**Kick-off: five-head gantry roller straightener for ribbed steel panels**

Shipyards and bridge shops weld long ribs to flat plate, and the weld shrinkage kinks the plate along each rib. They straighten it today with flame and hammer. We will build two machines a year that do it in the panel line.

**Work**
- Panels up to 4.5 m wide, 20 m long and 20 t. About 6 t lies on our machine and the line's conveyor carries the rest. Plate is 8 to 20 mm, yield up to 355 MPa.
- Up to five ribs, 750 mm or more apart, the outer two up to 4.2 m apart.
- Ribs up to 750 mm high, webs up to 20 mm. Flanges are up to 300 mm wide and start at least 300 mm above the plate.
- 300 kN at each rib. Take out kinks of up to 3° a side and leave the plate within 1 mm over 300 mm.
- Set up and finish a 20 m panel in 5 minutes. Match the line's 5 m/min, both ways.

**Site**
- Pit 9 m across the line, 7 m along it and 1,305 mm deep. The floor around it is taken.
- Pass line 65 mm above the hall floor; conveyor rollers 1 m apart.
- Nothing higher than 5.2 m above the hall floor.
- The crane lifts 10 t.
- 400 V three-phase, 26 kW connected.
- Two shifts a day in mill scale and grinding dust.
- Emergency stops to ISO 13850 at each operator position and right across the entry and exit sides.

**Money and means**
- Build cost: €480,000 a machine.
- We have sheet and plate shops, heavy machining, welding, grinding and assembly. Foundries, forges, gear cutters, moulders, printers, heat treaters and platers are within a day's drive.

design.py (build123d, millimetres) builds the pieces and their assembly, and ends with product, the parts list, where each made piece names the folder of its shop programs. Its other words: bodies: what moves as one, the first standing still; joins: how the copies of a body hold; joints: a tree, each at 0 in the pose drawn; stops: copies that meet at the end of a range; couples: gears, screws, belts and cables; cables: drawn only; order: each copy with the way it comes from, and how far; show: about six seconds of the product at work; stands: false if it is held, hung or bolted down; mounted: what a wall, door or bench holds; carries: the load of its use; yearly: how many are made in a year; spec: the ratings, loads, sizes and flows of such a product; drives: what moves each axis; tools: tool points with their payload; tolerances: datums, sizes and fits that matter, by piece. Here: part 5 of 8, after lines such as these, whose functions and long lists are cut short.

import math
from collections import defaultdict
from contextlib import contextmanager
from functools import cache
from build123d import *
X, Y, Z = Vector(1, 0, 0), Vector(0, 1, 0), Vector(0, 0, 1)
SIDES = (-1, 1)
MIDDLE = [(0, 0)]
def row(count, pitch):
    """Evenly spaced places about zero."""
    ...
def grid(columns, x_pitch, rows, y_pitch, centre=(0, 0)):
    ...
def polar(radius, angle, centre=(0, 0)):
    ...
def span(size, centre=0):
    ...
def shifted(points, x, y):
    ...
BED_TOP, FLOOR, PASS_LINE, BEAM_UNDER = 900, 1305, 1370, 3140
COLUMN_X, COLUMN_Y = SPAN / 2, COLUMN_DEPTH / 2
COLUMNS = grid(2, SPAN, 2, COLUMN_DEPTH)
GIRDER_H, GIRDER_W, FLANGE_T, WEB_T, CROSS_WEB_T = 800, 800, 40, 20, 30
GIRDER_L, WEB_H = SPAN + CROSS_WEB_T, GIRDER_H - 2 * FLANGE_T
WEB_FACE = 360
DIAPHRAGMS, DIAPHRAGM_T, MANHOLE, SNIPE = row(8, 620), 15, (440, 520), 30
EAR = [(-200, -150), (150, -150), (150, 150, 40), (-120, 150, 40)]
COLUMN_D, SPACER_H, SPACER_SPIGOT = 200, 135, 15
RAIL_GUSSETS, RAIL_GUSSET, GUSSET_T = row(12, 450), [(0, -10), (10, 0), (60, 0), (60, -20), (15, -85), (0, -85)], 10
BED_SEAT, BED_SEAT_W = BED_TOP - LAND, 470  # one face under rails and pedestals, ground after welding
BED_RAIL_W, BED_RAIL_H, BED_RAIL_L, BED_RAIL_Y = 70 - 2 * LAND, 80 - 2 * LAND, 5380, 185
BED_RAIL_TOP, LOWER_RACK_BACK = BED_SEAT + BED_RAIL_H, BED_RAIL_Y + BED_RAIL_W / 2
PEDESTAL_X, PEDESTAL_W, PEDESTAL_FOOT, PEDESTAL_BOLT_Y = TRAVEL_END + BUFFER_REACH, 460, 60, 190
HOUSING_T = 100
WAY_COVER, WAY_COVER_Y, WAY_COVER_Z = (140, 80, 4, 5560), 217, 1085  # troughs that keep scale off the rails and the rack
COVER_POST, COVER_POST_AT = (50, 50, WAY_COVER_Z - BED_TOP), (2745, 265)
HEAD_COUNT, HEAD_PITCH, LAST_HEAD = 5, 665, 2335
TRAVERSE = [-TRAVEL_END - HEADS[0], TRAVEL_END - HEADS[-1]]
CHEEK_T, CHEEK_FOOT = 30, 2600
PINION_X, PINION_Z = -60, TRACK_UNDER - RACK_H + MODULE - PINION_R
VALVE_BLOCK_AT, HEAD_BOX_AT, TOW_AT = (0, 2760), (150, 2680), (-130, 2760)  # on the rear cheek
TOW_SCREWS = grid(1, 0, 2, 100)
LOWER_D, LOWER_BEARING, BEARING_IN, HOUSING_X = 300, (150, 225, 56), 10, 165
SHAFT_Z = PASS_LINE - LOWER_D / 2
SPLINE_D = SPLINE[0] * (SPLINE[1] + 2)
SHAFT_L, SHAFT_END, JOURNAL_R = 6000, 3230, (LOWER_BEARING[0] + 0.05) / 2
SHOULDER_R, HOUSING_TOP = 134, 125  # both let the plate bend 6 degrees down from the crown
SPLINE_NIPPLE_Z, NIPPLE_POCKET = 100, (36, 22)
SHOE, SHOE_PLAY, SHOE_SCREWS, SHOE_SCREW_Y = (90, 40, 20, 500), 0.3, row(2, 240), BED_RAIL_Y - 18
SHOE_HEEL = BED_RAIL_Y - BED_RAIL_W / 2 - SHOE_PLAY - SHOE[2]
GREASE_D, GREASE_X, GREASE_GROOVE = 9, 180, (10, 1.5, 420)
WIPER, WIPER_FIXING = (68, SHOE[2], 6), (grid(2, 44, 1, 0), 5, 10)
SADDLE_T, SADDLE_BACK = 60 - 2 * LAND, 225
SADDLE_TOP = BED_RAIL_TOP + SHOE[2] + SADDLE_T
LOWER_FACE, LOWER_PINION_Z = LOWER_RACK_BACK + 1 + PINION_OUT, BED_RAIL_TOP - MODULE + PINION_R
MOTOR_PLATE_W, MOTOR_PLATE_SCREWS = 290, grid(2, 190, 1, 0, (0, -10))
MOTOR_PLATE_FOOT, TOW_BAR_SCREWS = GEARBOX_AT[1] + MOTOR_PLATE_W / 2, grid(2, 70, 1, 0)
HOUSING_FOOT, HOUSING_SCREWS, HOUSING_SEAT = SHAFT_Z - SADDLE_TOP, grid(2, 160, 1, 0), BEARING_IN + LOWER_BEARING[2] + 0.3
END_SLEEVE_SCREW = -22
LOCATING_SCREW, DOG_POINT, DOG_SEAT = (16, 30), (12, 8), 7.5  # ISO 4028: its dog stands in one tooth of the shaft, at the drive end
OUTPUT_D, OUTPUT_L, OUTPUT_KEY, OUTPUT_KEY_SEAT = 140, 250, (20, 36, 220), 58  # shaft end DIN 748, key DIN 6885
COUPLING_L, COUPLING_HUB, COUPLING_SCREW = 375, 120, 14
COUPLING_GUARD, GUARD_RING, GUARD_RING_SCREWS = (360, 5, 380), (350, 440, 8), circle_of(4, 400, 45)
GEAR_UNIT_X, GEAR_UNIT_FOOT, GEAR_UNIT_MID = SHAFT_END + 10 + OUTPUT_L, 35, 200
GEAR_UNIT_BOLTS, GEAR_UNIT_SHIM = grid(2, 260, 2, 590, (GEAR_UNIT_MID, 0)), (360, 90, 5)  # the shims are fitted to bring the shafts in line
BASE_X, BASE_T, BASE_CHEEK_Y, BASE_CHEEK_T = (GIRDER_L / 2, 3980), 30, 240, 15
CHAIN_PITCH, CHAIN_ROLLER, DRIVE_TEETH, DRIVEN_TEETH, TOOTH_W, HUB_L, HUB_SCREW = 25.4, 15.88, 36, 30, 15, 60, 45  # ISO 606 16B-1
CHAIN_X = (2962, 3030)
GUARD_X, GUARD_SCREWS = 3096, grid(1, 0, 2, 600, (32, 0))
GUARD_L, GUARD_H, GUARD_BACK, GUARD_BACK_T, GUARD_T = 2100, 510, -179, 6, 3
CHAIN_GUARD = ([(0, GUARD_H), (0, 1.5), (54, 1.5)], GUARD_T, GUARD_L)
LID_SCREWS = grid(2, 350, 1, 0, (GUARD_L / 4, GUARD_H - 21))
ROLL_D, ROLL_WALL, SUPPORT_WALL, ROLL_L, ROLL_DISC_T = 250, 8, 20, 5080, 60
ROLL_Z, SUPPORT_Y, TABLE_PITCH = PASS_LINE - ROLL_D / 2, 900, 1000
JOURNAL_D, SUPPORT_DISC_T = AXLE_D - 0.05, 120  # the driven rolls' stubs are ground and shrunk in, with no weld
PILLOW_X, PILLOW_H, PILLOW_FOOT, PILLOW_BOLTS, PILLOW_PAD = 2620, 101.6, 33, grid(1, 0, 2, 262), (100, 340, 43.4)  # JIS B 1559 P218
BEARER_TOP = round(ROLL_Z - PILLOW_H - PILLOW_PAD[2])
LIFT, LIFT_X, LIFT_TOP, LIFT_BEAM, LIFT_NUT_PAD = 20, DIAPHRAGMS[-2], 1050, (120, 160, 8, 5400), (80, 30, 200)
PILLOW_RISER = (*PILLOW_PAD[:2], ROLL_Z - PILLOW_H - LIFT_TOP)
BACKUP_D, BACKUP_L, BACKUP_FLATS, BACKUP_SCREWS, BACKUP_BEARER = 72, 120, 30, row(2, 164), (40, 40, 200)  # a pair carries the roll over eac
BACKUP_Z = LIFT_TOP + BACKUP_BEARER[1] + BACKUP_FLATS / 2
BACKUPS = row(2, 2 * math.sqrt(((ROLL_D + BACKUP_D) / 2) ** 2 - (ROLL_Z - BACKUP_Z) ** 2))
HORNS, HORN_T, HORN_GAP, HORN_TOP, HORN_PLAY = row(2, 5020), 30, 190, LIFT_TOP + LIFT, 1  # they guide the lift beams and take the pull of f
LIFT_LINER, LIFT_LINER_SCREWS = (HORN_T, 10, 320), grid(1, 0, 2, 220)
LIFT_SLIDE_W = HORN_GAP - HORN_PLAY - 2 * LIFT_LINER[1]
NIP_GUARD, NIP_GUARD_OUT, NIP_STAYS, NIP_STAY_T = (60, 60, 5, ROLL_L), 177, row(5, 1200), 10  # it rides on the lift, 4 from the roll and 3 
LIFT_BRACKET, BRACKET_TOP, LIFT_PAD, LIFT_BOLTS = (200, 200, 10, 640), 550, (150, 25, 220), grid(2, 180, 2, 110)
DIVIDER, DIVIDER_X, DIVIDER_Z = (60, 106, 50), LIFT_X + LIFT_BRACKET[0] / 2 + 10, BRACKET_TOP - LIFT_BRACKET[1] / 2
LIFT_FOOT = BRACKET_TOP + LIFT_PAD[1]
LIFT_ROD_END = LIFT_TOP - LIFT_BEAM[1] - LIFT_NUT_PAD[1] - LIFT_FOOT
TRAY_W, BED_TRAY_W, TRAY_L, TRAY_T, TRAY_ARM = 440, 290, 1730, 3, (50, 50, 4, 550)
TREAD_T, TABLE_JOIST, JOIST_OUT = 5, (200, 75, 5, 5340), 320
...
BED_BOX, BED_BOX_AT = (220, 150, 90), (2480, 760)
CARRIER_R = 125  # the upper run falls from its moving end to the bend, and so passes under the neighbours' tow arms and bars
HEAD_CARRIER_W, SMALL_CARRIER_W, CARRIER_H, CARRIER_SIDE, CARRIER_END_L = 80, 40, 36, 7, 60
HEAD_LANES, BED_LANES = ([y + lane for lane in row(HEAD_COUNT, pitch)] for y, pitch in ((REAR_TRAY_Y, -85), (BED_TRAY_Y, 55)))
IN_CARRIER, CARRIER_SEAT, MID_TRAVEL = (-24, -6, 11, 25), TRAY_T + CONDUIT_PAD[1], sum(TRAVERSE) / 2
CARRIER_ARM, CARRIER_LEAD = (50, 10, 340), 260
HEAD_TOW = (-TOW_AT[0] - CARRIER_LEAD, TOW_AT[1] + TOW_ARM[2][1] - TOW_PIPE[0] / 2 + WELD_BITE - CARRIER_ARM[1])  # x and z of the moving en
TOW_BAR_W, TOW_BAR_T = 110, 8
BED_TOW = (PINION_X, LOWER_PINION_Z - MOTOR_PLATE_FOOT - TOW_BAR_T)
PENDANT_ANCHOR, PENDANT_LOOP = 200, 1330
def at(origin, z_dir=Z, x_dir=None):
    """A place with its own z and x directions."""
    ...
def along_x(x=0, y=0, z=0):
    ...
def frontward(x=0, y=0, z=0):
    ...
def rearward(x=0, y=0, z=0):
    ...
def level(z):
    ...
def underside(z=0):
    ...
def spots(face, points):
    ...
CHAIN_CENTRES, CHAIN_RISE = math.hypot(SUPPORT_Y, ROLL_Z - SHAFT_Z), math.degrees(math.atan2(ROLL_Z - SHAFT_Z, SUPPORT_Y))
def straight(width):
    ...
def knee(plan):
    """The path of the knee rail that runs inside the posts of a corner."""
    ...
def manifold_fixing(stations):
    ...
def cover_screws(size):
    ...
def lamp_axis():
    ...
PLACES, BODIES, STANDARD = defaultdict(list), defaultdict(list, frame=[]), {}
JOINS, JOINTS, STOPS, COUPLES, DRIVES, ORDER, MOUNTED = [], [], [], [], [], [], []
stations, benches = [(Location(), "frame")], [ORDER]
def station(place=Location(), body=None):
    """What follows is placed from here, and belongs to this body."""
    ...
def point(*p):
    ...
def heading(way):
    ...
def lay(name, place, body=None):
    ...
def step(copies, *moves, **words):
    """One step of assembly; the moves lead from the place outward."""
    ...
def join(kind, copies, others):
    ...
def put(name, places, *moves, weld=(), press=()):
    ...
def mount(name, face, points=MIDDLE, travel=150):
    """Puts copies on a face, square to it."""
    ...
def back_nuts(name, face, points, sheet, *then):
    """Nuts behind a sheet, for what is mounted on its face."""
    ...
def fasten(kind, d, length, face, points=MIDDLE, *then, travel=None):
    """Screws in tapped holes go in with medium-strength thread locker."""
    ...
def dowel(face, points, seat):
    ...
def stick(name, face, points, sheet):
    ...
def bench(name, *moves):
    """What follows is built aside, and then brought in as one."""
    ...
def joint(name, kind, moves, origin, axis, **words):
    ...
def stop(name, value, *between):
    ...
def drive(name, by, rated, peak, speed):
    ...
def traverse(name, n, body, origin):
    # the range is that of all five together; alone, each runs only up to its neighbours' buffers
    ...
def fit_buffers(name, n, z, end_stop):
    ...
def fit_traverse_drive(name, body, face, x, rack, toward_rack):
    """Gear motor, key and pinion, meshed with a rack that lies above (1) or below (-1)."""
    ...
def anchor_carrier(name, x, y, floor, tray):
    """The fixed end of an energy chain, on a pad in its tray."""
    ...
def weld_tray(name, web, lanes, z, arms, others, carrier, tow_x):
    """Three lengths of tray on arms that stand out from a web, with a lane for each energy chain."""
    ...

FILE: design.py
def weld_bed_brackets(bed):
    for side, web in zip(SIDES, reversed(bed["webs"])):
        xs, reach = row(2, 2 * LIFT_X), side * (WEB_FACE + LIFT_BRACKET[3] / 2)
        brackets = put("Lift bracket", [frontward(x, reach, BRACKET_TOP - LIFT_BRACKET[1] / 2) for x in xs], Y * side * 200, weld=[web])
        horns = [lay("Lift horn", at((x - side * HORN_T / 2, 0, 0), X * side, Y * side)) for x in HORNS]
        if side < 0:
            weld_tray("Bed tray", web, BED_LANES, BRACKET_TOP, row(2, TRAY_L), zip(xs + HORNS, brackets + horns), "Small carrier end", BED_TOW[0])
            put("Conduit pad", Pos(BED_BOX_AT[0], -WEB_FACE - CONDUIT_PAD[1] / 2, BED_BOX_AT[1]), -Y * 600, weld=[web])
            mount("Bed junction box", frontward(y=-WEB_FACE - CONDUIT_PAD[1]), [BED_BOX_AT], 600)
        step(horns, Y * side * 700)
        join("weld", horns, [web])
        put("Conduit pad", Pos(DIVIDER_X - CONDUIT_PAD[1] / 2, side * SUPPORT_Y, DIVIDER_Z) * Rot(0, 0, 90), Y * side * 300, weld=brackets[1:])
        put("Flow divider", along_x(DIVIDER_X, side * SUPPORT_Y, DIVIDER_Z), X * 20, Y * side * 300)
        for x, bracket in zip(xs, brackets):
            put("Lift foot pad", along_x(x, side * SUPPORT_Y, BRACKET_TOP + LIFT_PAD[1] / 2), Z * 100, weld=[bracket])
    cheeks = put("Base cheek", [frontward(BASE_X[0], side * BASE_CHEEK_Y + BASE_CHEEK_T / 2) for side in SIDES], X * 300, weld=bed["ends"][1:])
    put("Drive base", Pos(BASE_X[0], 0, BED_TOP - BASE_T), Z * 300, weld=cheeks + bed["sole"])


def fit_bearing(journal, turning):
    """A spherical roller bearing goes into its housing by the outer ring, then with it onto the journal by the inner ring."""
    with bench(f"housed bearing {len(PLACES['Bearing housing']) + 1}", Z * 150):
        housing = put("Bearing housing", Location())
        dowel(frontward(0, -HOUSING_FOOT, HOUSING_T / 2), MIDDLE, housing)
        rings = [lay("Lower bearing inner", level(BEARING_IN), turning), lay("Lower bearing outer", level(BEARING_IN))]
        step(rings, -Z * 100)
        join("press", rings[1:], housing)
    join("press", rings[:1], [journal])


def build_lower_unit(n, x):
    saddle, turning = f"saddle {n}", f"lower roller {n}"
    traverse("lower traverse", n, saddle, (x, 0, BED_RAIL_TOP))
    face = frontward(PINION_X, -LOWER_FACE, LOWER_PINION_Z) * Rot(0, 0, 180)
    with station(Pos(x, 0, 0), saddle):
        with bench(saddle, Z * 200):
            put("Saddle", level(SADDLE_TOP - SADDLE_T))
            put("Saddle shoe", [at((0, side * SHOE_HEEL, SADDLE_TOP - SADDLE_T), X * -side, Y * side) for side in SIDES], -Z * 100)
            fasten("Cap screw", 12, 75, level(SADDLE_TOP), [(along, side * SHOE_SCREW_Y) for along in SHOE_SCREWS for side in SIDES], travel=100)
            for side, edge in zip(SIDES, (CHEEK_T - LOWER_FACE, SADDLE_BACK)):
                mount("Way wiper", at((side * SHOE[3] / 2, 0, BED_RAIL_TOP + WIPER[1] / 2), X * side, Y * side), grid(2, 2 * BED_RAIL_Y, 1, 0))
                mount("Grease nipple", at((GREASE_X, edge, SADDLE_TOP - SADDLE_T / 2), Y * side))
            with bench(turning, Z * 100):
                roller = lay("Lower roller", along_x(z=SHAFT_Z), turning)
                step([roller])
                with station(along_x(z=SHAFT_Z), turning):
                    mount("Grease nipple", rearward(0, SHOULDER_R - NIPPLE_POCKET[1], SPLINE_NIPPLE_Z))
                for side in SIDES:
                    with station(at((side * HOUSING_X, 0, SHAFT_Z), X * side, Y * side)):
                        fit_bearing(roller, turning)
            fasten("Cap screw", 20, 90, underside(SADDLE_TOP - SADDLE_T),
                   [(side * (HOUSING_X + HOUSING_T / 2), y) for side in SIDES for y, _ in HOUSING_SCREWS], travel=150)
            put("Motor plate", face * level(-CHEEK_T), -Y * 100)
            fasten("Countersunk screw", 12, 55, face, MOTOR_PLATE_SCREWS)
            with station(Pos(BED_TOW[0], CHEEK_T / 2 - LOWER_FACE, BED_TOW[1])):
                put("Saddle tow bar", Location(), -Z * 50)
                fasten("Countersunk screw", 8, 20, underside(), TOW_BAR_SCREWS)
            mount("Small carrier end", at((BED_TOW[0], BED_LANES[n - 1], BED_TOW[1]), -Z, Y))
            fit_buffers("lower traverse", n, SADDLE_TOP - SADDLE_T / 2, "Pedestal")
        fit_traverse_drive(f"lower traverse {n}", saddle, face, x, "Rack-1", -1)
        joint(turning, "hinge", turning, (0, 0, SHAFT_Z), -X)
    COUPLES.append({"follows": turning, "drive": "feed", "ratio": 1, "between": [roller, "Spline shaft-1"]})


def build_roll(name, y, driven=False):
    """A roll in its two pillow blocks; a driven one comes in past the lip of its nip guard."""
    kind, disc_t, ends = ("Support", SUPPORT_DISC_T, ("Support stub", "Drive stub")) if driven else ("Roll", ROLL_DISC_T, ("Roll stub",) * 2)
    with bench(name, *[Vector(0, -math.copysign(9.5, y), 7)] * driven, Z * 400):
        with station(Pos(0, y, ROLL_Z), name):
            tube, stubs = put(f"{kind} tube", along_x()), []
            for side, stub in zip(SIDES, ends):
                end = at((side * (ROLL_L / 2 - disc_t), 0, 0), X * side) * Rot(0, 0, math.copysign(CHAIN_RISE, y))
                disc = put(f"{kind} disc", end, X * side * 200, weld=tube)
                stubs += put(stub, end, X * side * 200)
                join("press" if driven else "weld", stubs[-1:], disc)
        for side, stub in zip(SIDES, stubs):
            bearing = [lay("Pillow block", Pos(side * PILLOW_X, y, ROLL_Z)), lay("Pillow insert", along_x(side * PILLOW_X, y, ROLL_Z), name)]
            step(bearing, X * side * 600)
            join("clamp", bearing[1:], [stub])
    fasten("Hex bolt", 24, 70, Pos(0, y, ROLL_Z - PILLOW_H + PILLOW_FOOT), [p for side in SIDES for p in shifted(PILLOW_BOLTS, side * PILLOW_X, 0)], travel=300)
    joint(name, "hinge", name, (0, y, ROLL_Z), -X)
    return stubs[1]


def fit_out_lift_beam(beam):
    """From the middle of the beam's top, with y toward the table."""
    for x in HORNS:
        put("Lift slide", along_x(x - HORN_T / 2), -Z * 200, weld=beam)
        for side in SIDES:
            face = at((x, side * (LIFT_SLIDE_W / 2 + LIFT_LINER[1]), -LIFT_LINER[2] / 2), Y * side)
            put("Lift liner", face * frontward(z=-LIFT_LINER[1] / 2), Y * side * 50)
            fasten("Countersunk screw", 8, 20, face, LIFT_LINER_SCREWS)
    put("Pillow riser", [Pos(x, 0, PILLOW_RISER[2] / 2) for x in row(2, 2 * PILLOW_X)], Z * 100, weld=beam)
    for x in row(2, 2 * LIFT_X):
        put("Back-up bearer", [frontward(x + along, 0, BACKUP_BEARER[1] / 2) for along in BACKUP_SCREWS], Z * 100, weld=beam)
        put("Back-up roller", [along_x(x, y, BACKUP_Z - LIFT_TOP) for y in BACKUPS], Z * 100)
        fasten("Cap screw", 12, 55, Pos(x, 0, BACKUP_BEARER[1] + BACKUP_FLATS), [(along, y) for along in BACKUP_SCREWS for y in BACKUPS])
    stays = put("Nip stay", [along_x(x - NIP_STAY_T / 2) for x in NIP_STAYS], Y * 100, weld=beam)
    put("Nip guard", at((0, NIP_GUARD_OUT, FLOOR - LIFT_TOP), X, -Y), Z * 100, weld=stays)


def build_support(side, place, chain_x):
    lift, roll, y = f"{place} lift", f"{place} support roller", side * SUPPORT_Y
    joint(lift, "slide", lift, (0, y, LIFT_FOOT), Z, range=[-LIFT, LIFT])
    with bench(lift, Z * 600), station(Pos(0, y, 0), lift):
        beam = put("Lift beam", along_x(z=LIFT_TOP - LIFT_BEAM[1] / 2))
        with station(level(LIFT_TOP) * Rot(0, 0, 90 - 90 * side)):
            fit_out_lift_beam(beam)
        put("Lift rod pad", [along_x(x, 0, LIFT_FOOT + LIFT_ROD_END + LIFT_NUT_PAD[1] / 2) for x in row(2, 2 * LIFT_X)], -Z * 100, weld=beam)
        for x in row(2, 2 * LIFT_X):
            cylinder = [lay("Lift cylinder", Pos(x, 0, LIFT_FOOT), "frame"), lay("Lift rod", Pos(x, 0, LIFT_FOOT))]
            step(cylinder, -Z * 100)
    fasten("Cap screw", 12, 45, Pos(0, y, LIFT_FOOT + 25), [p for x in row(2, 2 * LIFT_X) for p in shifted(LIFT_BOLTS, x, 0)], travel=150)
    drive(lift, cylinder, 100000, 105000, 8)  # both cylinders lift, at 10.5 MPa and kept in step by the flow divider; one is named
    for end in (-LIFT, LIFT):
        stop(lift, end, *cylinder)
    with station(body=lift):
        stub = build_roll(roll, y, driven=True)
    with station(along_x(chain_x, 0, SHAFT_Z) * Rot(0, 0, 90 - side * (90 - CHAIN_RISE))):
        with station(Pos(CHAIN_CENTRES, 0), roll):
            with bench(f"{place} slip hub", Z * 300):
                hub = put("Slip hub", Location())
                driven = put("Driven sprocket", Location(), -Z * 100)
                put("Slip nut", Location(), -Z * 100)
            put("Sprocket pin", along_x(z=HUB_SCREW), X * 200, press=[*hub, stub])
        chain = lay("Roller chain", Location() if side > 0 else underside(TOOTH_W))  # it rises and falls with the roller
    with station(along_x(chain_x, 0, SHAFT_Z), "feed shaft"):
        driver = put("Drive sprocket", Location(), Z * 400)
        fasten("Set screw", 12, 20, along_x(SPLINE_D / 2 + 20, 0, HUB_SCREW))
    step([chain], in_place="wound")
    COUPLES.append({"follows": roll, "drive": "feed", "between": driven + driver, "belt": chain})


def build_feed():
    joint("feed", "hinge", "feed shaft", (GEAR_UNIT_X, 0, SHAFT_Z), -X)
    put("Guard back", along_x(GUARD_X + GUARD_BACK, 0, BED_TOP), Z * 100, weld=["Drive base-1"])
    for side, turning in zip(SIDES, ("floating sleeve", "feed shaft")):
        with station(at((side * PEDESTAL_X, 0, SHAFT_Z), X * side, Y * side)):
            with bench(f"end bearing {side:+d}", Y * 300):
                sleeve = lay("End sleeve", Location(), turning)
                step([sleeve])
                fit_bearing(sleeve, turning)
                put("Pedestal", Pos(0, BED_SEAT - SHAFT_Z), -Y * 100)
                fasten("Cap screw", 20, 160, frontward(0, BED_SEAT - SHAFT_Z + 28, HOUSING_T / 2), HOUSING_SCREWS, travel=250)
    fasten("Cap screw", 20, 90, level(BED_SEAT + PEDESTAL_FOOT), grid(2, 2 * PEDESTAL_X + HOUSING_T, 2, 2 * PEDESTAL_BOLT_Y))
    with station(body="feed shaft"):
        put("Spline shaft", along_x(SHAFT_END - SHAFT_L / 2, 0, SHAFT_Z), X * SHAFT_L)
        mount("Locating screw", at((PEDESTAL_X + END_SLEEVE_SCREW, SPLINE_D / 2 - DOG_SEAT, SHAFT_Z), Y), travel=200)  # with thread locker
    # the left sleeve has no screw: its bearing holds it, and the greased shaft slides in it as the bed bends
    joint("floating sleeve", "hinge", "floating sleeve", (-PEDESTAL_X, 0, SHAFT_Z), -X)
    COUPLES.append({"follows": "floating sleeve", "drive": "feed", "ratio": 1, "between": ["End sleeve-1", "Spline shaft-1"]})
    for side in SIDES:
        posts = grid(2, 2 * COVER_POST_AT[0], 1, 0, (0, side * COVER_POST_AT[1]))
        put("Cover post", spots(level(BED_TOP + COVER_POST[2] / 2), posts), Z * 500, weld=["Bed top-1"])
        put("Way cover", at((0, side * WAY_COVER_Y, WAY_COVER_Z), X * side, Y * side), Y * side * 5, Z * 400)
        fasten("Cap screw", 10, 25, level(WAY_COVER_Z + WAY_COVER[2]), posts, travel=300)
    for side, place, chain_x in zip(SIDES, ("front", "rear"), CHAIN_X):
        build_support(side, place, chain_x)
    put("Chain guard", frontward(GUARD_X, CHAIN_GUARD[2] / 2, BED_TOP), X * 400, Z * 600)
    fasten("Cap screw", 8, 25, Pos(GUARD_X, 0, BED_TOP + GUARD_T), GUARD_SCREWS)
    for side in SIDES:
        with bench(f"guard lid {side:+d}", Y * side * 1100):
            lid = put("Guard lid", frontward(GUARD_X, max(side * GUARD_L / 2, 0), BED_TOP))
            put("Guard end", frontward(GUARD_X, side * GUARD_L / 2 + max(side * GUARD_T, 0), BED_TOP), Y * side * 50, weld=lid)
        fasten("Cap screw", 6, 10, at((GUARD_X + GUARD_BACK - GUARD_T, 0, BED_TOP), -X, -Y), [(-side * y, z) for y, z in LID_SCREWS])
    with station(along_x(SHAFT_END - COUPLING_HUB, 0, SHAFT_Z), "feed shaft"):
        put("Feed coupling", Location(), Z * 200)
        fasten("Set screw", 12, 20, along_x(SPLINE_D / 2 + 20, 0, COUPLING_SCREW), travel=200)
    mount("Gear unit shim", Pos(GEAR_UNIT_X, 0, BED_TOP), [(0, y) for _, y in GEAR_UNIT_BOLTS[::2]])
    with bench("feed drive", X * 800), station(Pos(GEAR_UNIT_X, 0, SHAFT_Z)):
        motor = [lay("Feed gear motor", Location()), lay("Feed output", along_x(), "feed shaft")]
        step(motor)
        with station(along_x(), "feed shaft"):
            put("Output key", Pos(OUTPUT_KEY_SEAT + OUTPUT_KEY[0] / 2, 0, -OUTPUT_L / 2), X * 100)
        with station(at((0, 0, 0), -X)):
            with bench("coupling guard", Z * 300):
                put("Coupling guard", level(GUARD_RING[2] + COUPLING_GUARD[2] / 2), Z * 50, weld=put("Guard ring", Location()))
            fasten("Cap screw", 10, 25, level(GUARD_RING[2]), GUARD_RING_SCREWS)
    fasten("Hex bolt", 24, 70, Pos(GEAR_UNIT_X, 0, BED_TOP + GEAR_UNIT_SHIM[2] + GEAR_UNIT_FOOT), GEAR_UNIT_BOLTS)
    drive("feed", motor, 19000, 30000, 38.3)


def stand_legs(name, points, top, way_in=Z * 100):
    """Legs on foot plates that are anchored in the pit."""
    feet = put("Leg foot", spots(Location(), points), way_in)
    legs = put(name, spots(level((top + LEG_FOOT_T) / 2), points), way_in)
    JOINS.extend([leg, foot, "weld"] for leg, foot in zip(legs, feet))
    MOUNTED.extend(feet)
    return legs


def build_tables():
    plates = {}
    for side, place in zip(SIDES, ("front", "rear")):
        beams = []
        for x in row(2, 2 * PILLOW_X):
            legs = stand_legs("Table leg", grid(1, 0, 2, 1600, (x, side * TABLE_BEAM_Y)), BEARER_TOP - TABLE_BEAM[1])
            beams += put("Table beam", frontward(x, side * TABLE_BEAM_Y, BEARER_TOP - TABLE_BEAM[1] / 2), Z * 300, weld=legs)
            put("Pillow pad", [Pos(x, side * y, BEARER_TOP + PILLOW_PAD[2] / 2) for y in TABLE_ROLLS], Z * 100, weld=beams[-1:])
        for k, y in enumerate(TABLE_ROLLS, 1):
            build_roll(f"{place} table roller {k}", side * y)
        for k, y in enumerate(TABLE_ROLLS, 1):
            bay = side * (y - TABLE_PITCH / 2)
            places = [at((0, bay + edge * JOIST_OUT, BEARER_TOP + TABLE_JOIST[0] / 2), X * edge, Z) for edge in SIDES]
            joists = put("Table joist", places, Z * 300, weld=beams)
            for x in row(3, INFILL[0]):
                name = "First infill" if k == 1 else "Sensor infill" if (side, x) == (-1, INFILL[0]) else "Infill plate"
                middle = bay + side * (INFILL[1] - FIRST_INFILL_W) / 2 * (k == 1)
                plates[side, k, x] = put(name, Pos(x, middle, FLOOR - TREAD_T), Z * 200, weld=joists)
    mount("Entry sensor", Pos(*ENTRY_SENSOR_AT, FLOOR))
    back_nuts("Lock nut M6", Pos(*ENTRY_SENSOR_AT, FLOOR), ENTRY_SENSOR_FIXING[0], TREAD_T, X * 200)
    with station(Pos(*STAGE_AT)):
        joists = []
        for edge in SIDES:
            legs = stand_legs("Stage leg", grid(1, 0, 2, 2000, (edge * 380, 0)), STAGE_UNDER)
            joists += put("Stage joist", at((edge * 420, 0, STAGE_UNDER + TABLE_JOIST[0] / 2), Y * -edge, Z), Z * 100, weld=legs)
        stage = put("Stage plate", level(FLOOR - DECK_T), Z * 100, weld=joists)
    weld_operator_guard(stage + plates[-1, 1, -INFILL[0]])


DECK_BAYS = [DECK_X + x for x in row(DECK_PLATES, DECK_L / DECK_PLATES)]


def deck_under(*xs):
    """The deck plates that lie under these places."""
    names = ["Deck end plate-1", *[f"Deck plate-{k}" for k in range(1, DECK_PLATES - 1)], "Deck end plate-2"]
    return [name for name, bay in zip(names, DECK_BAYS) if any(abs(x - bay) < DECK_L / DECK_PLATES / 2 for x in xs)]


def weld_knee_rail(kind, place, path, posts, way_in=Z * 600):
    rail = put(f"{kind} knee rail", place, way_in, weld=posts)
    with station(place):
        for end, before in (path[:2], path[:-3:-1]):
            way = (Vector(end) - Vector(before)).normalized()
            put("Tube plug", at(end, way), way * 14, place.inverse().z_axis.direction * 600, press=rail)
    return rail


def straight_knee(width):
    return [(0, 0, z) for z in span(width + 2 * KNEE_OVER)]


def weld_railing(kind, place, plan, posts):
    ends = [(place * Pos(*p)).position for p in (plan[0], plan[-1])]
    sockets = [put("Rail socket", Pos(x, y, SOCKET_L / 2), Z * 100, weld=deck_under(x))[0] for x, y, *_ in [*ends, *posts]]
    turns = [Pos(x, y) * Rot(0, 0, 0 if abs(y) == RAILING_Y else 90) for x, y in posts]
    uprights = put("Rail post", turns, Z * 200)
    JOINS.extend([post, socket, "weld"] for post, socket in zip(uprights, sockets[2:]))
    top = put(f"{kind} railing", place, Z * 200, weld=sockets[:2] + uprights)
    return top + uprights


def build_deck(beam):
    xs = [max(min(x, DECK_L / 2 - 25), 25 - DECK_L / 2) + DECK_X for x in row(2 * DECK_PLATES + 1, DECK_L / DECK_PLATES / 2)]
    joists = dict(zip(xs, put("Deck joist", [at((x - DECK_JOIST[1] / 2, 0, DECK - DECK_T - DECK_JOIST[0] / 2), Y, Z) for x in xs], Z * 200)))

    def joists_near(middle, length):
        return [copy for x, copy in joists.items() if abs(x - middle) <= length / 2]

    join("weld", joists_near(0, GIRDER_L), beam["flange"])
    under = DECK - DECK_T
    put("Deck cleat", [Pos(x, (DECK_CLEAT[1] - GIRDER_W) / 2, under - DECK_JOIST[0] + DECK_CLEAT[2] / 2) for x in DECK_CLEATS], Z * 200, weld=beam["flange"])
    for x in DECK_CLEATS:
        put("Deck lug", Pos(x, -(GIRDER_W + DECK_LUG[1]) / 2, under - DECK_LUG[2] / 2), -Y * 100, weld=deck_under(x))
        fasten("Hex bolt", 12, 30, frontward(x, -GIRDER_W / 2 - DECK_LUG[1], under - DECK_JOIST[0] / 2), CLEAT_BOLTS)
    for x, y in grid(2, DECK_EDGE[2], 2, DECK_W - DECK_EDGE[0], (DECK_X, 0)):
        put("Deck edge", along_x(x, y, DECK - DECK_T - DECK_EDGE[1] / 2), Z * 100, weld=joists_near(x, DECK_EDGE[2] - 20))
    for x in DECK_BAYS:
        name = "Deck plate" if x in DECK_BAYS[1:-1] else "Deck end plate"
        put(name, Pos(x, 0, DECK - DECK_T) * Rot(0, 0, 180 * (x < 0)), Z * 100, weld=joists_near(x, DECK_L / DECK_PLATES))
    mount("Deck grommet", level(DECK), [(DECK_X + side * (DROP_X - DECK_X), side * REAR_TRAY_Y) for side in SIDES])
    for x in TREAD_COVERS:
        join("rests", put("Tread cover", along_x(x, TREAD_COVER_Y, DECK), Z * 100), deck_under(x, x + TREAD_COVER[2]))

def weld_toe_boards():
    """Round the deck's outer edge, from the level of its top."""
    thickness, height, length = TOE_BOARD
    z, right = TOE_H - height / 2, DECK_X + (DECK_L + thickness) / 2
    for x, y in grid(2, length, 2, DECK_W + thickness, (DECK_X, 0)):
        put("Toe board", along_x(x, y, z), Y * math.copysign(100, y), weld=deck_under(x))
    put("Left toe board", rearward(2 * DECK_X - right, 0, z), X * -100, weld=deck_under(LEFT_RAIL[1][0]))
    for name, ends in (("Front toe board", TOE_FRONT), ("Rear toe board", TOE_REAR)):
        put(name, rearward(right, sum(ends) / 2, z), X * 100, weld=deck_under(FRONT_CORNER[0][0]))


def build_railings():
    with station(level(DECK)):
        weld_toe_boards()
        for kind, plan, posts in (("Left", LEFT_RAIL, LEFT_POSTS), ("Front corner", FRONT_CORNER, FRONT_POSTS), ("Rear corner", REAR_CORNER, REAR_POSTS)):
            weld_knee_rail(kind, level(KNEE_H), knee(plan), weld_railing(kind, Location(), plan, posts))
        for side in reversed(SIDES):
            for kind, (x, width) in (("Long", LONG_PANEL), ("Short", SHORT_PANEL)):
                posts = weld_railing(kind, Pos(x, side * RAILING_Y), straight(width), grid(2, width / 3, 1, 0, (x, side * RAILING_Y)))
                rail = weld_knee_rail(kind, along_x(x, side * (RAILING_Y - KNEE_IN), KNEE_H), straight_knee(width), posts)
        y, middle = KNEE_IN - RAILING_Y, KNEE_H + KNEE_PIPE[0] / 2 + SIGN_STRAP[2] / 2
        put("Sign strap", [Pos(SIGN_AT[0] + x, y, middle) for x, _ in SIGN_SCREWS[:2]], Y * 100, weld=rail)
        face = frontward(SIGN_AT[0], y - SIGN_STRAP[1] / 2, SIGN_AT[1])
        mount("Sign board", face)
        fasten("Cap screw", 5, 10, face * level(SIGN[2]), SIGN_SCREWS)


def weld_operator_guard(floor):
    with station(Pos(*OPERATOR_GUARD_AT, FLOOR)):
        guard = put("Operator railing", Location(), Z * 50, weld=floor)
        weld_knee_rail("Operator", along_x(0, KNEE_IN, KNEE_H), straight_knee(OPERATOR_GUARD), guard, -X * 1400)


def fit_platform_prop(frame):
    foot, head = BED_TOP + PROP_PLATE[2], BED_TOP + PROP_PLATE[2] + PROP_L
    put("Prop pad", level(PLATFORM_UNDER - PROP_PAD_T), X * 100, weld=frame)
    with bench("platform prop", X * 100):
        prop = put("Platform prop", level(foot + PROP_L / 2))
        put("Prop plate", [level(BED_TOP), level(head)], X * 100, weld=prop)
    fasten("Cap screw", 10, 25, level(foot), PROP_SCREWS, X * 100)
    fasten("Cap screw", 10, 25, underside(head), [(x, -y) for x, y in PROP_SCREWS], X * 100)


def build_access():
    size = PLATFORM_TUBE[0]
    (left, right), (front, rear), z = span(PLATFORM[0] - size), span(PLATFORM[1] - size), PLATFORM_UNDER + size / 2
    with station(Pos(*PLATFORM_AT)):
        legs = stand_legs("Platform leg", [(left, front), (-size / 2, front)], PLATFORM_UNDER, -Y * 400)
        posts = put("Platform post", Pos(left, rear, (PLATFORM_UNDER + BED_TOP) / 2), Z * 700, weld=["Drive base-1"])
        ends = [put("Platform end", along_x(0, y, z), Z * 100, weld=under)[0] for y, under in ((front, legs), (rear, posts))]
        sides = put("Platform side", [frontward(x, 0, z) for x in (left, right)], Z * 100, weld=ends)
        put("Platform brace", at((BRACE_RUN / 2, front, PLATFORM_UNDER - BRACE_RUN / 2), X + Z, Z - X), -Y * 100, weld=[legs[1], ends[0]])
        put("Rail gusset", frontward(left + size / 2, front + GUSSET_T / 2, PLATFORM_UNDER), -Y * 100, weld=[legs[0], ends[0]])
        with station(Pos(right, rear)):
            fit_platform_prop([ends[1], sides[1]])
        floor = put("Platform plate", level(PLATFORM_TOP - TREAD_T), Z * 100, weld=ends + sides)
    sockets = [[put("Rail socket", Pos(x, y, z + SOCKET_L / 2), Z * 100, weld=under)[0]
                for x, z, under in ((LADDER_X, PLATFORM_TOP, floor), (LADDER_X - LADDER_REACH, DECK, deck_under(LADDER_X - LADDER_REACH)))]
               for y in span(LADDER_W, LADDER_Y)]
    with bench("ladder", Z * 200), station(Pos(LADDER_X, LADDER_Y)):
        stile = put("Ladder stile", Pos(0, -LADDER_W / 2, PLATFORM_TOP), weld=sockets[0])
        rungs = put("Ladder rung", [at((0, 0, DECK - KNEE_PIPE[0] / 2 - k * RUNG_PITCH), Y, Z) for k in range(RUNGS)], Y * 100, weld=stile)
        put("Ladder stile", Pos(0, LADDER_W / 2, PLATFORM_TOP), Y * 100, weld=sockets[1] + rungs)


def fit_earth_stud(face, thickness, sheet, *then):
    """Pressed in from the outer face of a sheet; the paint is kept off under the lug."""
    put("Earth stud", face * underside(), Plane(face).z_dir * 30, press=sheet)
    back_nuts("Earth lug", face, MIDDLE, thickness, *then)
    back_nuts("Lock nut M6", face, MIDDLE, thickness + 2, *then)


def hang_door(side, hand, shell, post):
    name, latch, face = f"{hand} door", f"{hand} latch", frontward(side * DOOR_X, -DOOR_FACE, 3)
    seat, hinge_y = face * Pos(-side * HANDLE_AT[0], HANDLE_AT[1]), -CABINET_D / 2 - 1
    joint(name, "hinge", name, (side * (CABINET_W / 2 + HINGE_OUT), hinge_y, CABINET_H / 2), Z * side, range=[0, DOOR_OPEN], after={latch: LATCH_TURN}, holds_by="hand")
    with bench(name, X * side * 25, -Y * 100), station(body=name):
        leaf = put(name.capitalize(), Pos(side * DOOR_X, -DOOR_FACE, 3))
        fit_earth_stud(face * Pos(side * DOOR_STUD[0], DOOR_STUD[1]), DOOR[1], leaf)
        lock = [lay("Latch housing", seat), lay("Latch handle", seat, latch)]
        step(lock, -Y * 60)
        back_nuts("Lock nut M4", seat, HANDLE_FIXING[0], DOOR[1])
        if side < 0:
            mount("Isolator handle", face, [ISOLATOR_AT])
            back_nuts("Lock nut M4", face * Pos(*ISOLATOR_AT), ISOLATOR_FIXING[0], DOOR[1])
            stick("Door label", face, [DOOR_LABEL_AT], leaf)
        stick("Door seal", face * Pos(0, DOOR[2] / 2) * underside(-DOOR[1]), MIDDLE, leaf)
        with station(seat * underside(-LATCH_GRIP) * Rot(0, 0, 90 + 90 * side), latch):
            put("Latch cam", Location(), Z * 30)
            put("Cam washer", level(CAM_T), Z * 30)
            fasten("Cap screw", 5, 10, level(CAM_T + 2))
        joint(latch, "hinge", latch, seat.position, -Y, range=[0, LATCH_TURN], holds_by=lock)
    for z in span(750, CABINET_H / 2):
        place = at((side * CABINET_W / 2, hinge_y, z), Z * side, X * side)
        hinge = [lay("Hinge frame leaf", place), lay("Hinge door leaf", place, name)]
        step(hinge, X * side * 50)
        join("weld", hinge[:1], shell)
        join("weld", hinge[1:], leaf)
    stop(name, 0, *leaf, *post)
    stop(name, DOOR_OPEN, *hinge)
    for end in (0, LATCH_TURN):
        stop(latch, end, *lock)


def build_cabinet():
    wall, left_wall, top, out = CABINET_SHELL[1], at((-CABINET_W / 2, 0, 0), -X, -Y), level(CABINET_H + TREAD_T), -Y * 600
    with station(Pos(*CABINET_AT, CABINET_Z)):
        rails = [at((0, side * CABINET_D / 2, -TREAD_T - PLINTH[0] / 2), X * side, Z) for side in SIDES]
        put("Plinth rail", rails, Z * 100, weld=deck_under(*span(CABINET_W, CABINET_AT[0])))
        with bench("cabinet", Z * 300):
            shell = put("Cabinet shell", Location())
            ends = put("Cabinet floor", level(-TREAD_T), -Z * 100, weld=shell)
            put("Gear plate", level(GEAR_PLATE_Z), out, weld=shell)
            ends += put("Cabinet roof", level(CABINET_H), Z * 100, weld=shell)
            for side in SIDES:
                fit_earth_stud(at((side * CABINET_W / 2, *SHELL_STUD), X * side), wall, shell, out)
            for name, (*_, places) in SWITCHGEAR.items():
                mount(name, frontward(0, GEAR_FACE, GEAR_PLATE_Z), places, 600)
            post = put("Door post", Pos(0, LATCH_GRIP - DOOR_FACE - DOOR_POST[1] / 2, CABINET_H / 2), -Y * 100, weld=ends)
            for name, z in zip(("Cabinet fan", "Cabinet vent"), VENT_Z):
                mount(name, along_x(CABINET_W / 2, 0, z))
                back_nuts("Lock nut M4", along_x(CABINET_W / 2, 0, z), VENT_FIXING[0], wall, out)
            horn = left_wall * Pos(-HORN_AT[0], HORN_AT[1])
            mount("Horn", horn)
            back_nuts("Lock nut M4", horn, HORN_FIXING[0], wall, out)
            mount("Eye bolt", top, EYE_BOLTS)
            back_nuts("Nut M12", top, EYE_BOLTS, TREAD_T, out)
            mount("Signal tower", top, [TOWER_AT])
            back_nuts("Thin nut M20", top, [TOWER_AT], TREAD_T, out)
            mount("Side grommet", left_wall * Pos(-SIDE_OUTLET[0], SIDE_OUTLET[1]))
            mount("Rear grommet", rearward(WINDOW_AT[0], CABINET_D / 2, WINDOW_AT[1]))
            with station(Pos(0, LATCH_GRIP - DOOR_FACE - DOOR_POST[1] / 2, CABINET_H / 2)):
                for side, end in zip(SIDES, ends):
                    sills = [at((x, 0, side * (CABINET_H - FRAME_W) / 2), X, Z) for x in row(2, DOOR_POST[0] + DOOR_SILL[2])]
                    put("Door sill", sills, -Y * 100, weld=[end, *post])
                put("Door jamb", [Pos(x, 0) for x in row(2, CABINET_W - 2 * wall - FRAME_W)], -Y * 100, weld=shell)
        for side in SIDES:
            fasten("Cap screw", 8, 25, underside(-TREAD_T - PLINTH[2]), [(x, -y) for x, y in CABINET_BOLTS if y * side > 0], travel=100)
        put("Lock nut M8", spots(Location(), CABINET_BOLTS), Z * 40, out)
        for side, hand in zip(SIDES, ("left", "right")):
            hang_door(side, hand, shell, post)
    put("Earth boss", Pos(*DECK_STUD, DECK), Z * 50, weld=deck_under(DECK_STUD[0]))


def build_tank():
    skids = [put("Tank skid", at((x, 0, -TREAD_T - TANK_SKID[0] / 2), Y, Z), Z * 100, weld=deck_under(TANK_AT[0] + x))[0] for x in span(1300, -25)]
    top, front, manhole = level(TANK_H + TANK_LID_T), frontward(y=-TANK_W / 2), rearward(0, TANK_W / 2, CLEAN_OUT_Z)
    floor = put("Tank floor", level(-TREAD_T), Z * 100, weld=skids)
    walls = put("Tank front", Location(), Z * 100, weld=floor)
    walls += put("Tank back", Rot(0, 0, 180), Z * 600, weld=floor + walls)
    put("Tank pad", front, -Y * 100, weld=walls[:1])
    put("Clean-out ring", manhole, Y * 100, weld=walls[1:])
    mount("Level gauge", front, [LEVEL_GAUGE_AT])
    mount("Thermometer", front, [THERMOMETER_AT])
    back_nuts("Nut M12", front * Pos(*LEVEL_GAUGE_AT), LEVEL_GAUGE_FIXING[0], TANK_WALL[1], Z * 600)
    back_nuts("Thin nut M12", front, [THERMOMETER_AT], TANK_WALL[1], Z * 600)
    put("Tank baffle", along_x(BAFFLE_X), Z * 600, weld=floor + walls)
    put("Stand rib", along_x(TANK_RIB_AT[0], -(TANK_W + STAND_RIB[0]) / 2, TANK_RIB_AT[1]), -Y * 100, weld=walls[:1])
    with bench("tank lid", Z * 500):
        lid = put("Tank top", level(TANK_H), weld=walls)
        put("Dip pipe", spots(level(TANK_H - DIP_PIPE[2] / 2), [CASE_DRAIN_AT, RELIEF_AT]), -Z * 100, weld=lid)
    stick("Rating plate", front, [RATING_PLATE_AT], walls[:1])
    mount("Clean-out cover", manhole * level(TANK_PAD_T))
    with station(top * Pos(*PUMP_MOTOR_AT)):
        mount("Suction grommet", Pos(SUCTION_X, 0))
        with bench("pump set", Z * 700):
            put("Pump motor", Location())
            mount("Piston pump", along_x(z=PUMP_AXIS))
            with bench("suction line", -Z * 100), station(at((SUCTION_X, 0, PUMP_AXIS - PUMP_BODY / 2), -Z, Y)):
                put("Suction pipe", level(10 + SUCTION_PIPE[2] / 2), Z * 100, weld=put("Suction flange", Location()))
    mount("Return filter", top, [RETURN_FILTER_AT], 500)
    for name, place in (("Relief block", RELIEF_AT), ("Breather", BREATHER_AT), ("Drain adaptor", CASE_DRAIN_AT)):
        mount(name, top, [place])
    mount("Line filter", front * level(TANK_PAD_T), LINE_FILTERS)
    mount("Oil cooler", front * level(TANK_PAD_T), [COOLER_AT])


def build_valve_stand():
    front, top, wall = frontward(y=-STAND_D / 2), level(STAND_H + TREAD_T) * Pos(*STAND_BOX_AT), VALVE_STAND[1]
    stand = put("Valve stand", Location(), Z * 100, weld=deck_under(STAND_AT[0]))
    put("Stand top", level(STAND_H), Z * 100, weld=stand)
    put("Stand rib", along_x(0, -(STAND_D + STAND_RIB[0]) / 2, 350), -Y * 100, weld=stand)
    mount("Stand grommet", front, [STAND_WINDOW_AT])
    stick("Stand tag", front, STAND_TAGS, stand)
    for name, place, count in (("Press manifold", PRESS_MANIFOLD_AT, HEAD_COUNT), ("Lift manifold", LIFT_MANIFOLD_AT, 2)):
        mount(name, front, [place])
        back_nuts("Lock nut M8", front * Pos(*place), manifold_fixing(count)[0], wall, Y * STAND_D)
        mount("Control valve", front * level(MANIFOLD_T), grid(1, 0, count, VALVE_PITCH, place))
    mount("Stand gauge", front, STAND_GAUGES)
    back_nuts("Thin nut M12", front, STAND_GAUGES, wall, Y * STAND_D)
    mount("Valve terminal box", top)
    back_nuts("Lock nut M6", top, STAND_BOX_FIXING[0], TREAD_T, Y * STAND_D)


def build_accumulators():
    path, thickness, length = ACCUMULATOR_BASE
    top, wall = level(path[1][1] + thickness / 2), path[2][0] + thickness / 2
    base = put("Accumulator base", along_x(-length / 2), Z * 100, weld=deck_under(ACCUMULATOR_AT[0]))
    posts = [Pos(x, -wall - ACCUMULATOR_GUARD[1], 230 + ACCUMULATOR_GUARD[3] / 2) for x in ACCUMULATOR_GUARDS]
    put("Accumulator guard", posts, -Y * 100, weld=base)
    mount("Accumulator", top, ACCUMULATORS)
    for side, place in zip(SIDES, ACCUMULATORS):
        back_nuts("Lock nut M8", top * Pos(*place), ACCUMULATOR_FIXING[0], thickness, X * side * 200)
    rear = rearward(SAFETY_BLOCK_AT[0], wall, SAFETY_BLOCK_AT[1])
    mount("Safety block", rear)
    back_nuts("Lock nut M8", rear, SAFETY_BLOCK_FIXING[0], thickness, -X * 250)


def build_hydraulics():
    for build, place in ((build_tank, Pos(*TANK_AT, TANK_Z)), (build_valve_stand, Pos(*STAND_AT, DECK)), (build_accumulators, Pos(*ACCUMULATOR_AT, DECK))):
        with station(place):
            build()


PIVOT = (-COLUMN_X - PIVOT_OUT, -COLUMN_Y)


def fit_tow_arm(n, face):
    width, thickness, length = CARRIER_ARM
    with bench(f"tow arm {n}", Y * 800):
        with station(face):
            arm = put("Tow arm", Location(), Z * 50, weld=put("Tow foot", frontward(z=TOW_FOOT[1] / 2)))
        put("Carrier arm", at((-TOW_AT[0] - (length - width) / 2, HEAD_LANES[n - 1], HEAD_TOW[1] + thickness / 2), -X, -Y), -Z * 50, weld=arm)
    with station(face):
        fasten("Cap screw", 12, 35, level(TOW_FOOT[1]), TOW_SCREWS, X * 60, Z * 1000)


def lamp_hook_place(side):
    return at((side * (RUNWAY_ARMS[-1] + RUNWAY_ARM_T / 2), LAMP_Y, LAMP_HOOK_Z), Z, X * side)


def weld_trunk(kind, name, column, ends, sleeve):
    with station(column):
        stays = put(f"{kind} stay", [level(z) for z in TRUNK_STAYS], X * 200, weld=[sleeve])
        trunk = put(name, Pos(TRUNK_OUT, 0, sum(ends) / 2), X * 100, weld=stays)
        for side, z in zip(SIDES, ends):
            put(f"{kind} grommet", at((TRUNK_OUT, 0, z), Z * side), Z * side * 100, press=trunk)


def weld_beam_brackets(beam):
    front, rear = beam["webs"]
    weld_tray("Cable tray", rear, HEAD_LANES, REAR_TRAY_Z, [DIAPHRAGMS[0], *row(2, TRAY_L), DIAPHRAGMS[-1]], [], "Head carrier end", HEAD_TOW[0])
    arms = put("Runway arm", [at((x + RUNWAY_ARM_T / 2, -WEB_FACE, RUNWAY_TOP), -X, -Y) for x in RUNWAY_ARMS], -Y * 200, weld=[front])
    runway = put("Runway channel", at(RUNWAY_AT, -X, Z), -Z * 200, weld=arms)
    put("Runway channel", at(RUNWAY_AT, X, Z), -Y * 200, weld=arms + runway)
    pads = [Pos(x, -WEB_FACE - CONDUIT_PAD[1] / 2, z) for x, z in [*[(x, CONDUIT_PAD_Z) for x in CONDUIT_PADS], *LAMP_BOXES]]
    pads = put("Conduit pad", pads, -Y * 200, weld=[front])
    for name, path in (("Pendant conduit", PENDANT_CONDUIT), ("Lamp conduit", LAMP_CONDUIT)):
        conduit = put(name, Location(), -Y * 200, weld=pads[:len(CONDUIT_PADS)])
        for end, way in ((path[0], Z), (path[-1], X)):
            put("Conduit grommet", at(end, way), way * 14, -Y * 200, press=conduit)
    mount("Conduit clamp", frontward(0, -WEB_FACE - CONDUIT_PAD[1], CONDUIT_PAD_Z), [(x, 0) for x in CONDUIT_PADS])
    x, y, z = LOOP_TRAY_AT
    bearers = put("Loop arm", [frontward(x + along, -WEB_FACE - LOOP_ARM[3] / 2, z - LOOP_ARM[1] / 2) for along in LOOP_TRAY_ARMS], -Y * 200, weld=[front])
    anchor_carrier("Small carrier end", PENDANT_ANCHOR, y, z + LOOP_TRAY[2], put("Loop tray", along_x(x, y, z), -Y * 300, weld=bearers))
    put("Pivot lug", [Pos(*PIVOT, z) for z in PIVOT_LUGS], -X * 200, weld=beam["sleeves"][:1])
    put("Flange outrigger", along_x(-COLUMN_X - EAR[1][0] - PIVOT_STAY[2] / 2, -COLUMN_Y, STEADY_Z), -X * 100, weld=beam["ears"][:1])
    weld_trunk("Trunk", "Trunk pipe", Pos(COLUMN_X, -COLUMN_Y), TRUNK_Z, beam["sleeves"][1])
    weld_trunk("Rear trunk", "Rear trunk", Pos(COLUMN_X, COLUMN_Y) * Rot(0, 0, REAR_TRUNK_ANGLE), REAR_TRUNK_Z, beam["sleeves"][3])


def weld_case(kind, size, hanger):
    top = put(f"{kind} top", level(size[2]), -Z * 100, weld=hanger)
    with bench(f"{kind.lower()} shell", -Z * 100):
        shell = put(f"{kind} shell", Location(), weld=top)
        join("press", back_nuts("Clinch nut", rearward(0, size[1] / 2, size[2] / 2), cover_screws(size), CASE_T, Z * size[2]), shell)
    put(f"{kind} bottom", level(-CASE_T), -Z * 100, weld=shell)
    return shell


def fill_case(kind, size, buttons, screen, screen_at, fixing):
    front, back = frontward(y=-size[1] / 2), rearward(0, size[1] / 2, size[2] / 2)
    for name, places in buttons.items():
        mount(name, front, places)
        back_nuts("Button nut", front, places, CASE_T)
    mount(screen, front, [screen_at])
    back_nuts("Lock nut M4", front * Pos(*screen_at), fixing[0], CASE_T)
    mount(f"{kind} cover", back, travel=30)
    fasten("Cap screw", 5, 10, back * level(COVER_T), cover_screws(size))


def build_pendant():
    joint("pendant", "slide", "pendant", (PENDANT_X, *RUNWAY_AT[1:]), X, range=PENDANT_TRAVEL)
    with bench("pendant", -X * 2200), station(Pos(PENDANT_X, RUNWAY_AT[1]), "pendant"):
        hub = put("Trolley block", level(TROLLEY_FOOT))
        faces = [frontward(0, -TROLLEY_GAP / 2, TROLLEY_FOOT), rearward(0, TROLLEY_GAP / 2, TROLLEY_FOOT)]
        cheeks = put("Trolley cheek", faces, Z * 100, weld=hub)
        hanger = put("Pendant hanger", level(TROLLEY_FOOT - HANGER_L / 2), -Z * 100, weld=hub)
        put("Hanger collar", level(TROLLEY_FOOT - HANGER_L), -Z * 100, weld=hanger)
        put("Pendant tow bar", level(TROLLEY_FOOT - TOW_BAR_T), Y * 100, weld=hub + cheeks[1:])
        mount("Small carrier end", at((0, LOOP_TRAY_AT[1] - RUNWAY_AT[1], TROLLEY_FOOT - TOW_BAR_T), -Z, Y))
        with station(level(PENDANT_Z)):
            shell = weld_case("Pendant", PENDANT, hanger)
            for side in SIDES:
                put("Pendant grip", at((side * PENDANT[0] / 2, -30, PENDANT[2] / 2), Z, X * side), X * side * 50, weld=shell)
            fill_case("Pendant", PENDANT, PENDANT_BUTTONS, "Force readout", READOUT_AT, READOUT_FIXING)
        for face in faces:
            put("Trolley wheel", spots(face, TROLLEY_WHEELS + COUNTER_WHEELS), Plane(face).z_dir * -36, Z * 200)
            mount("Wheel nut", face * level(TROLLEY_T), TROLLEY_WHEELS + COUNTER_WHEELS)
    for side, end in zip(SIDES, PENDANT_TRAVEL):
        place = frontward(side * (RUNWAY_STOP_X + RUNWAY_STOP[0] / 2), RUNWAY_AT[1], RUNWAY_UNDER - RUNWAY_STOP[1] / 2)
        stop("pendant", end, cheeks[0], *put("Runway stop", place, -Z * 100, weld=["Runway channel-1", "Runway channel-2"]))
    web, ends = frontward(*RUNWAY_AT) * level(RUNWAY[2]), [(x, 0) for x in RUNWAY_BOLTS]
    fasten("Hex bolt", 12, 30, web, ends)
    back_nuts("Nut M12", web, ends, 2 * RUNWAY[2], Y * 60, Z * 600)


def console_place():
    return Pos(*polar(BOOM_L, BOOM_ANGLE, PIVOT), CONSOLE_Z) * Rot(0, 0, CONSOLE_TURN)


def build_console():
    seat = PIVOT_LUGS[1] + PIVOT_LUG_T + PIVOT_BUSH[-1][1]
    with station(Pos(*PIVOT)):
        for k, z in enumerate(PIVOT_LUGS, 1):
            put("Pivot bush", level(z + PIVOT_LUG_T), Z * 100, press=[f"Pivot lug-{k}"])
        pin = put("Swing pin", Pos(SWING_PIN_R, 0, PIVOT_LUGS[1]), Z * 100, press=["Pivot lug-2"])
        anchor = put("Swing pin", Pos(SWING_PIN_R, 0, PIVOT_LUGS[0]), Z * 100, press=["Pivot lug-1"])
        with station(level(PIVOT_LUGS[0] + PIVOT_LUG_T + PIVOT_BUSH[-1][1])):
            brake = put("Friction collar", Location(), Z * 40, -X * 300, press=anchor)
            ear = at((-FRICTION_EARS / 2, FRICTION_SCREW, FRICTION_T / 2), -X)
            fasten("Cap screw", 6, 50, ear)
            back_nuts("Lock nut M6", ear, MIDDLE, FRICTION_EARS, Y * 100)
        joint("console", "hinge", "console", (0, 0, seat), Z, range=SWING, holds_by=[*brake, "Arm pivot-1"])
    with bench("console", Z * 450), station(body="console"):
        with station(Pos(*PIVOT, BOOM_Z) * Rot(0, 0, BOOM_ANGLE)):
            pivot = put("Arm pivot", level(-PIVOT_L / 2))
            collar = put("Swing plate", Rot(0, 0, -BOOM_ANGLE) * level(seat - BOOM_Z), -Z * PIVOT_L, weld=pivot)
            boom = put("Arm boom", at((BOOM_L / 2, 0, 0), X, -Z), X * 100, weld=pivot)
            drop = put("Arm drop", Pos(BOOM_L, 0, -DROP_L / 2), -Z * 100, weld=boom)
        with station(console_place()):
            put("Drop collar", level(CONSOLE[2] + CASE_T), -Z * 100, weld=drop)
            weld_case("Console", CONSOLE, drop)
            fill_case("Console", CONSOLE, CONSOLE_BUTTONS, "Touch screen", SCREEN_AT, SCREEN_FIXING)
    with station(Pos(*PIVOT, PIVOT_LUGS[0] - PIVOT_COLLAR_T - 0.3) * Rot(0, 0, 180), "console"):
        put("Pivot collar", Location(), -Z * 100, X * 300)
        fasten("Set screw", 8, 12, along_x(ARM_PIPE[0] / 2 + 12, 0, PIVOT_COLLAR_T / 2))
    with station(body="console"):
        put("Pivot grommet", at((*PIVOT, BOOM_Z - PIVOT_L), -Z), -Z * 30, -X * 300, press=pivot)
    for end in SWING:
        stop("console", end, *collar, *pin)


def sensor_arm_place(side):
    return Pos(side * COLUMN_X, -COLUMN_Y, SENSOR_ARM_Z) * Rot(0, 0, side * SENSOR_ARM_SPLAY) * frontward(y=-(COLUMN_D + SENSOR_ARM[2]) / 2)


def sensor_hanger_place(side):
    """Under the arm's tip, square to the machine."""
    return Pos((sensor_arm_place(side) * Pos(0, -SENSOR_ARM[1] / 2, SENSOR_TIP)).position)


def on_column(k, angle, z):
    """The face of a pad on a column, with y up."""
    return Pos(*COLUMNS[k], z) * Rot(0, 0, angle) * along_x(COLUMN_D / 2 - WELD_BITE + CONDUIT_PAD[1])


def trip_place(k):
    return on_column(k, 180 * (k % 2), TRIP_PAD_Z)


def stop_station_place(k):
    return on_column(k, 90 + SIDES[k % 2] * STOP_STATION_TURN, STOP_STATION_Z)


def fit_stops():
    for k in range(len(COLUMNS)):
        units = [("Trip switch", trip_place(k), MIDDLE) if k % 2 else ("Wire eye", trip_place(k), [(0, TRIP_Z - TRIP_PAD_Z)])]
        for name, face, points in units + [("Stop station", stop_station_place(k), MIDDLE)] * (COLUMNS[k][1] > 0):
            way_in = Plane(face).z_dir * 30, Z * 400, Y * (2 * COLUMNS[k][1])
            put("Conduit pad", face * frontward(z=-CONDUIT_PAD[1] / 2), *way_in, weld=[f"Column-{k + 1}"])
            put(name, spots(face, points), *way_in)


def upper_trip_place(k):
    """The face of a pad on the inner side of a trip arm, with y up."""
    x, y = COLUMNS[k]
    return Pos(x, math.copysign(UPPER_TRIP_Y, y), UPPER_TRIP_PAD_Z) * Rot(0, 0, 180 * (k % 2)) * along_x(TRIP_ARM[0] / 2 + CONDUIT_PAD[1])


def fit_upper_trips():
    reach = (COLUMN_D + TRIP_ARM[2]) / 2 - WELD_BITE
    for k, (x, y) in enumerate(COLUMNS):
        side, face = math.copysign(1, y), upper_trip_place(k)
        arm = put("Trip arm", frontward(x, y + side * reach, UPPER_TRIP_PAD_Z), Y * (side * 300), weld=[f"Column-{k + 1}"])
        put("Conduit pad", face * frontward(z=-CONDUIT_PAD[1] / 2), Plane(face).z_dir * 100, weld=arm)
        if k % 2:
            mount("Trip switch", face)
        else:
            mount("Wire eye", face, [(0, TRIP_Z - TRIP_PAD_Z)])


def build_controls():
    build_pendant()
    build_console()
    mount("Lamp outlet", frontward(y=-WEB_FACE - CONDUIT_PAD[1]), LAMP_BOXES)
    for side, column, arm in zip(SIDES, ("Column-1", "Column-2"), (1, len(RUNWAY_ARMS))):
        put("Lamp hook", lamp_hook_place(side), Z * 300, weld=[f"Runway arm-{arm}"])
        with station(lamp_hook_place(side) * Pos(*LAMP_HOOK[-1])):
            step([lay("Lamp holder", Location()), lay("Lamp bulb", lamp_axis() * level(LAMP_NECK))], -Z * 50)
        with station(sensor_arm_place(side)):
            put("Sensor arm", Location(), Z * 100, weld=[column])
        with station(sensor_hanger_place(side)):
            put("Sensor hanger", level(-SENSOR_HANGER[2] / 2), -Z * 50)
            fasten("Cap screw", 10, 60, level(SENSOR_ARM[1]))
            mount("Height sensor", at((side * SENSOR_HANGER[0] / 2, 0, -SENSOR_DROP), X * side))
    fit_stops()
    fit_upper_trips()


# ---------------------------------------------------------------- cables and hoses

CABLES, EARTH = [], "#8fb020 plastic"


def passing(place, way, body=None):
    return [[body or stations[-1][1], point(*place), heading(way.normalized())]]


def run(radius, *corners, body=None):
    """The points of straight runs with round bends."""
    corners = [Vector(corner) for corner in corners]
    ways = [(b - a).normalized() for a, b in zip(corners, corners[1:])]
    marks = [(corners[0], ways[0])]
    for corner, before, after in zip(corners[1:], ways, ways[1:]):
        lead = radius * math.tan(math.radians(before.get_angle(after) / 2))
        marks += [(corner - before * lead, before), (corner + after * lead, after)]
    marks.append((corners[-1], ways[-1]))
    return [p for k, mark in enumerate(marks) if not k or (mark[0] - marks[k - 1][0]).dot(mark[1]) > 0.5 for p in passing(*mark, body)]


def cable(d, *stretches, finish="black rubber"):
    CABLES.append({"d": d, "finish": finish, "through": [p for stretch in stretches for p in stretch]})


def line(d, *corners, **words):
    cable(d, run(3.5 * d, *corners), **words)


def steel_pipe(d, *corners):
    line(d, *corners, finish="blackened steel")


def carrier_loop(x, y, low, high, body):
    """The run of an energy chain from its fixed end, at the middle of the travel, to its moving end at x."""
    anchor, top = x + MID_TRAVEL, low + 2 * CARRIER_R
    bend = anchor - CARRIER_END_L - TRAVERSE[1] / 2 - CARRIER_R
    return run(CARRIER_R, (anchor - CARRIER_END_L / 2, y, low), (bend, y, low), (bend, y, top), (bend + CARRIER_R, y, top)) + passing((x - CARRIER_END_L / 2, y, high), X, body)


def carrier_links(width, x, lane, low, high, body):
    # an energy chain's links are drawn as its two side bands
    for y in span(width - CARRIER_SIDE, lane):
        cable(CARRIER_SIDE, carrier_loop(x, y, low, high, body), finish="black plastic")


def terminal(x, out=18, up=-25):
    """A point on the cabinet's terminal rail."""
    return Vector(CABINET_AT[0] + x, CABINET_AT[1] + GEAR_FACE - out, CABINET_Z + GEAR_PLATE_Z + SWITCHGEAR["Terminal rail"][3][0][1] + up)

def out_of_cabinet(slot, y):
    """From a terminal through the rear window to a lane on the deck."""
    start, sill = terminal(WINDOW_AT[0] + WINDOW_LANES[slot], 34), CABINET_Z + WINDOW_AT[1]
    return [start, (start.X, start.Y, sill), (start.X, max(y, start.Y + 150), sill), (start.X, y, DECK + 10)]


def port(manifold_at, stations, k):
    """The mouth of a manifold's side port, counted from below."""
    z = [y + offset for y in row(stations, VALVE_PITCH) for offset in row(2, 40)][k]
    return Vector(STAND_AT[0] + manifold_at[0] + 85, STAND_AT[1] - STAND_D / 2 - 45, DECK + manifold_at[1] + z)
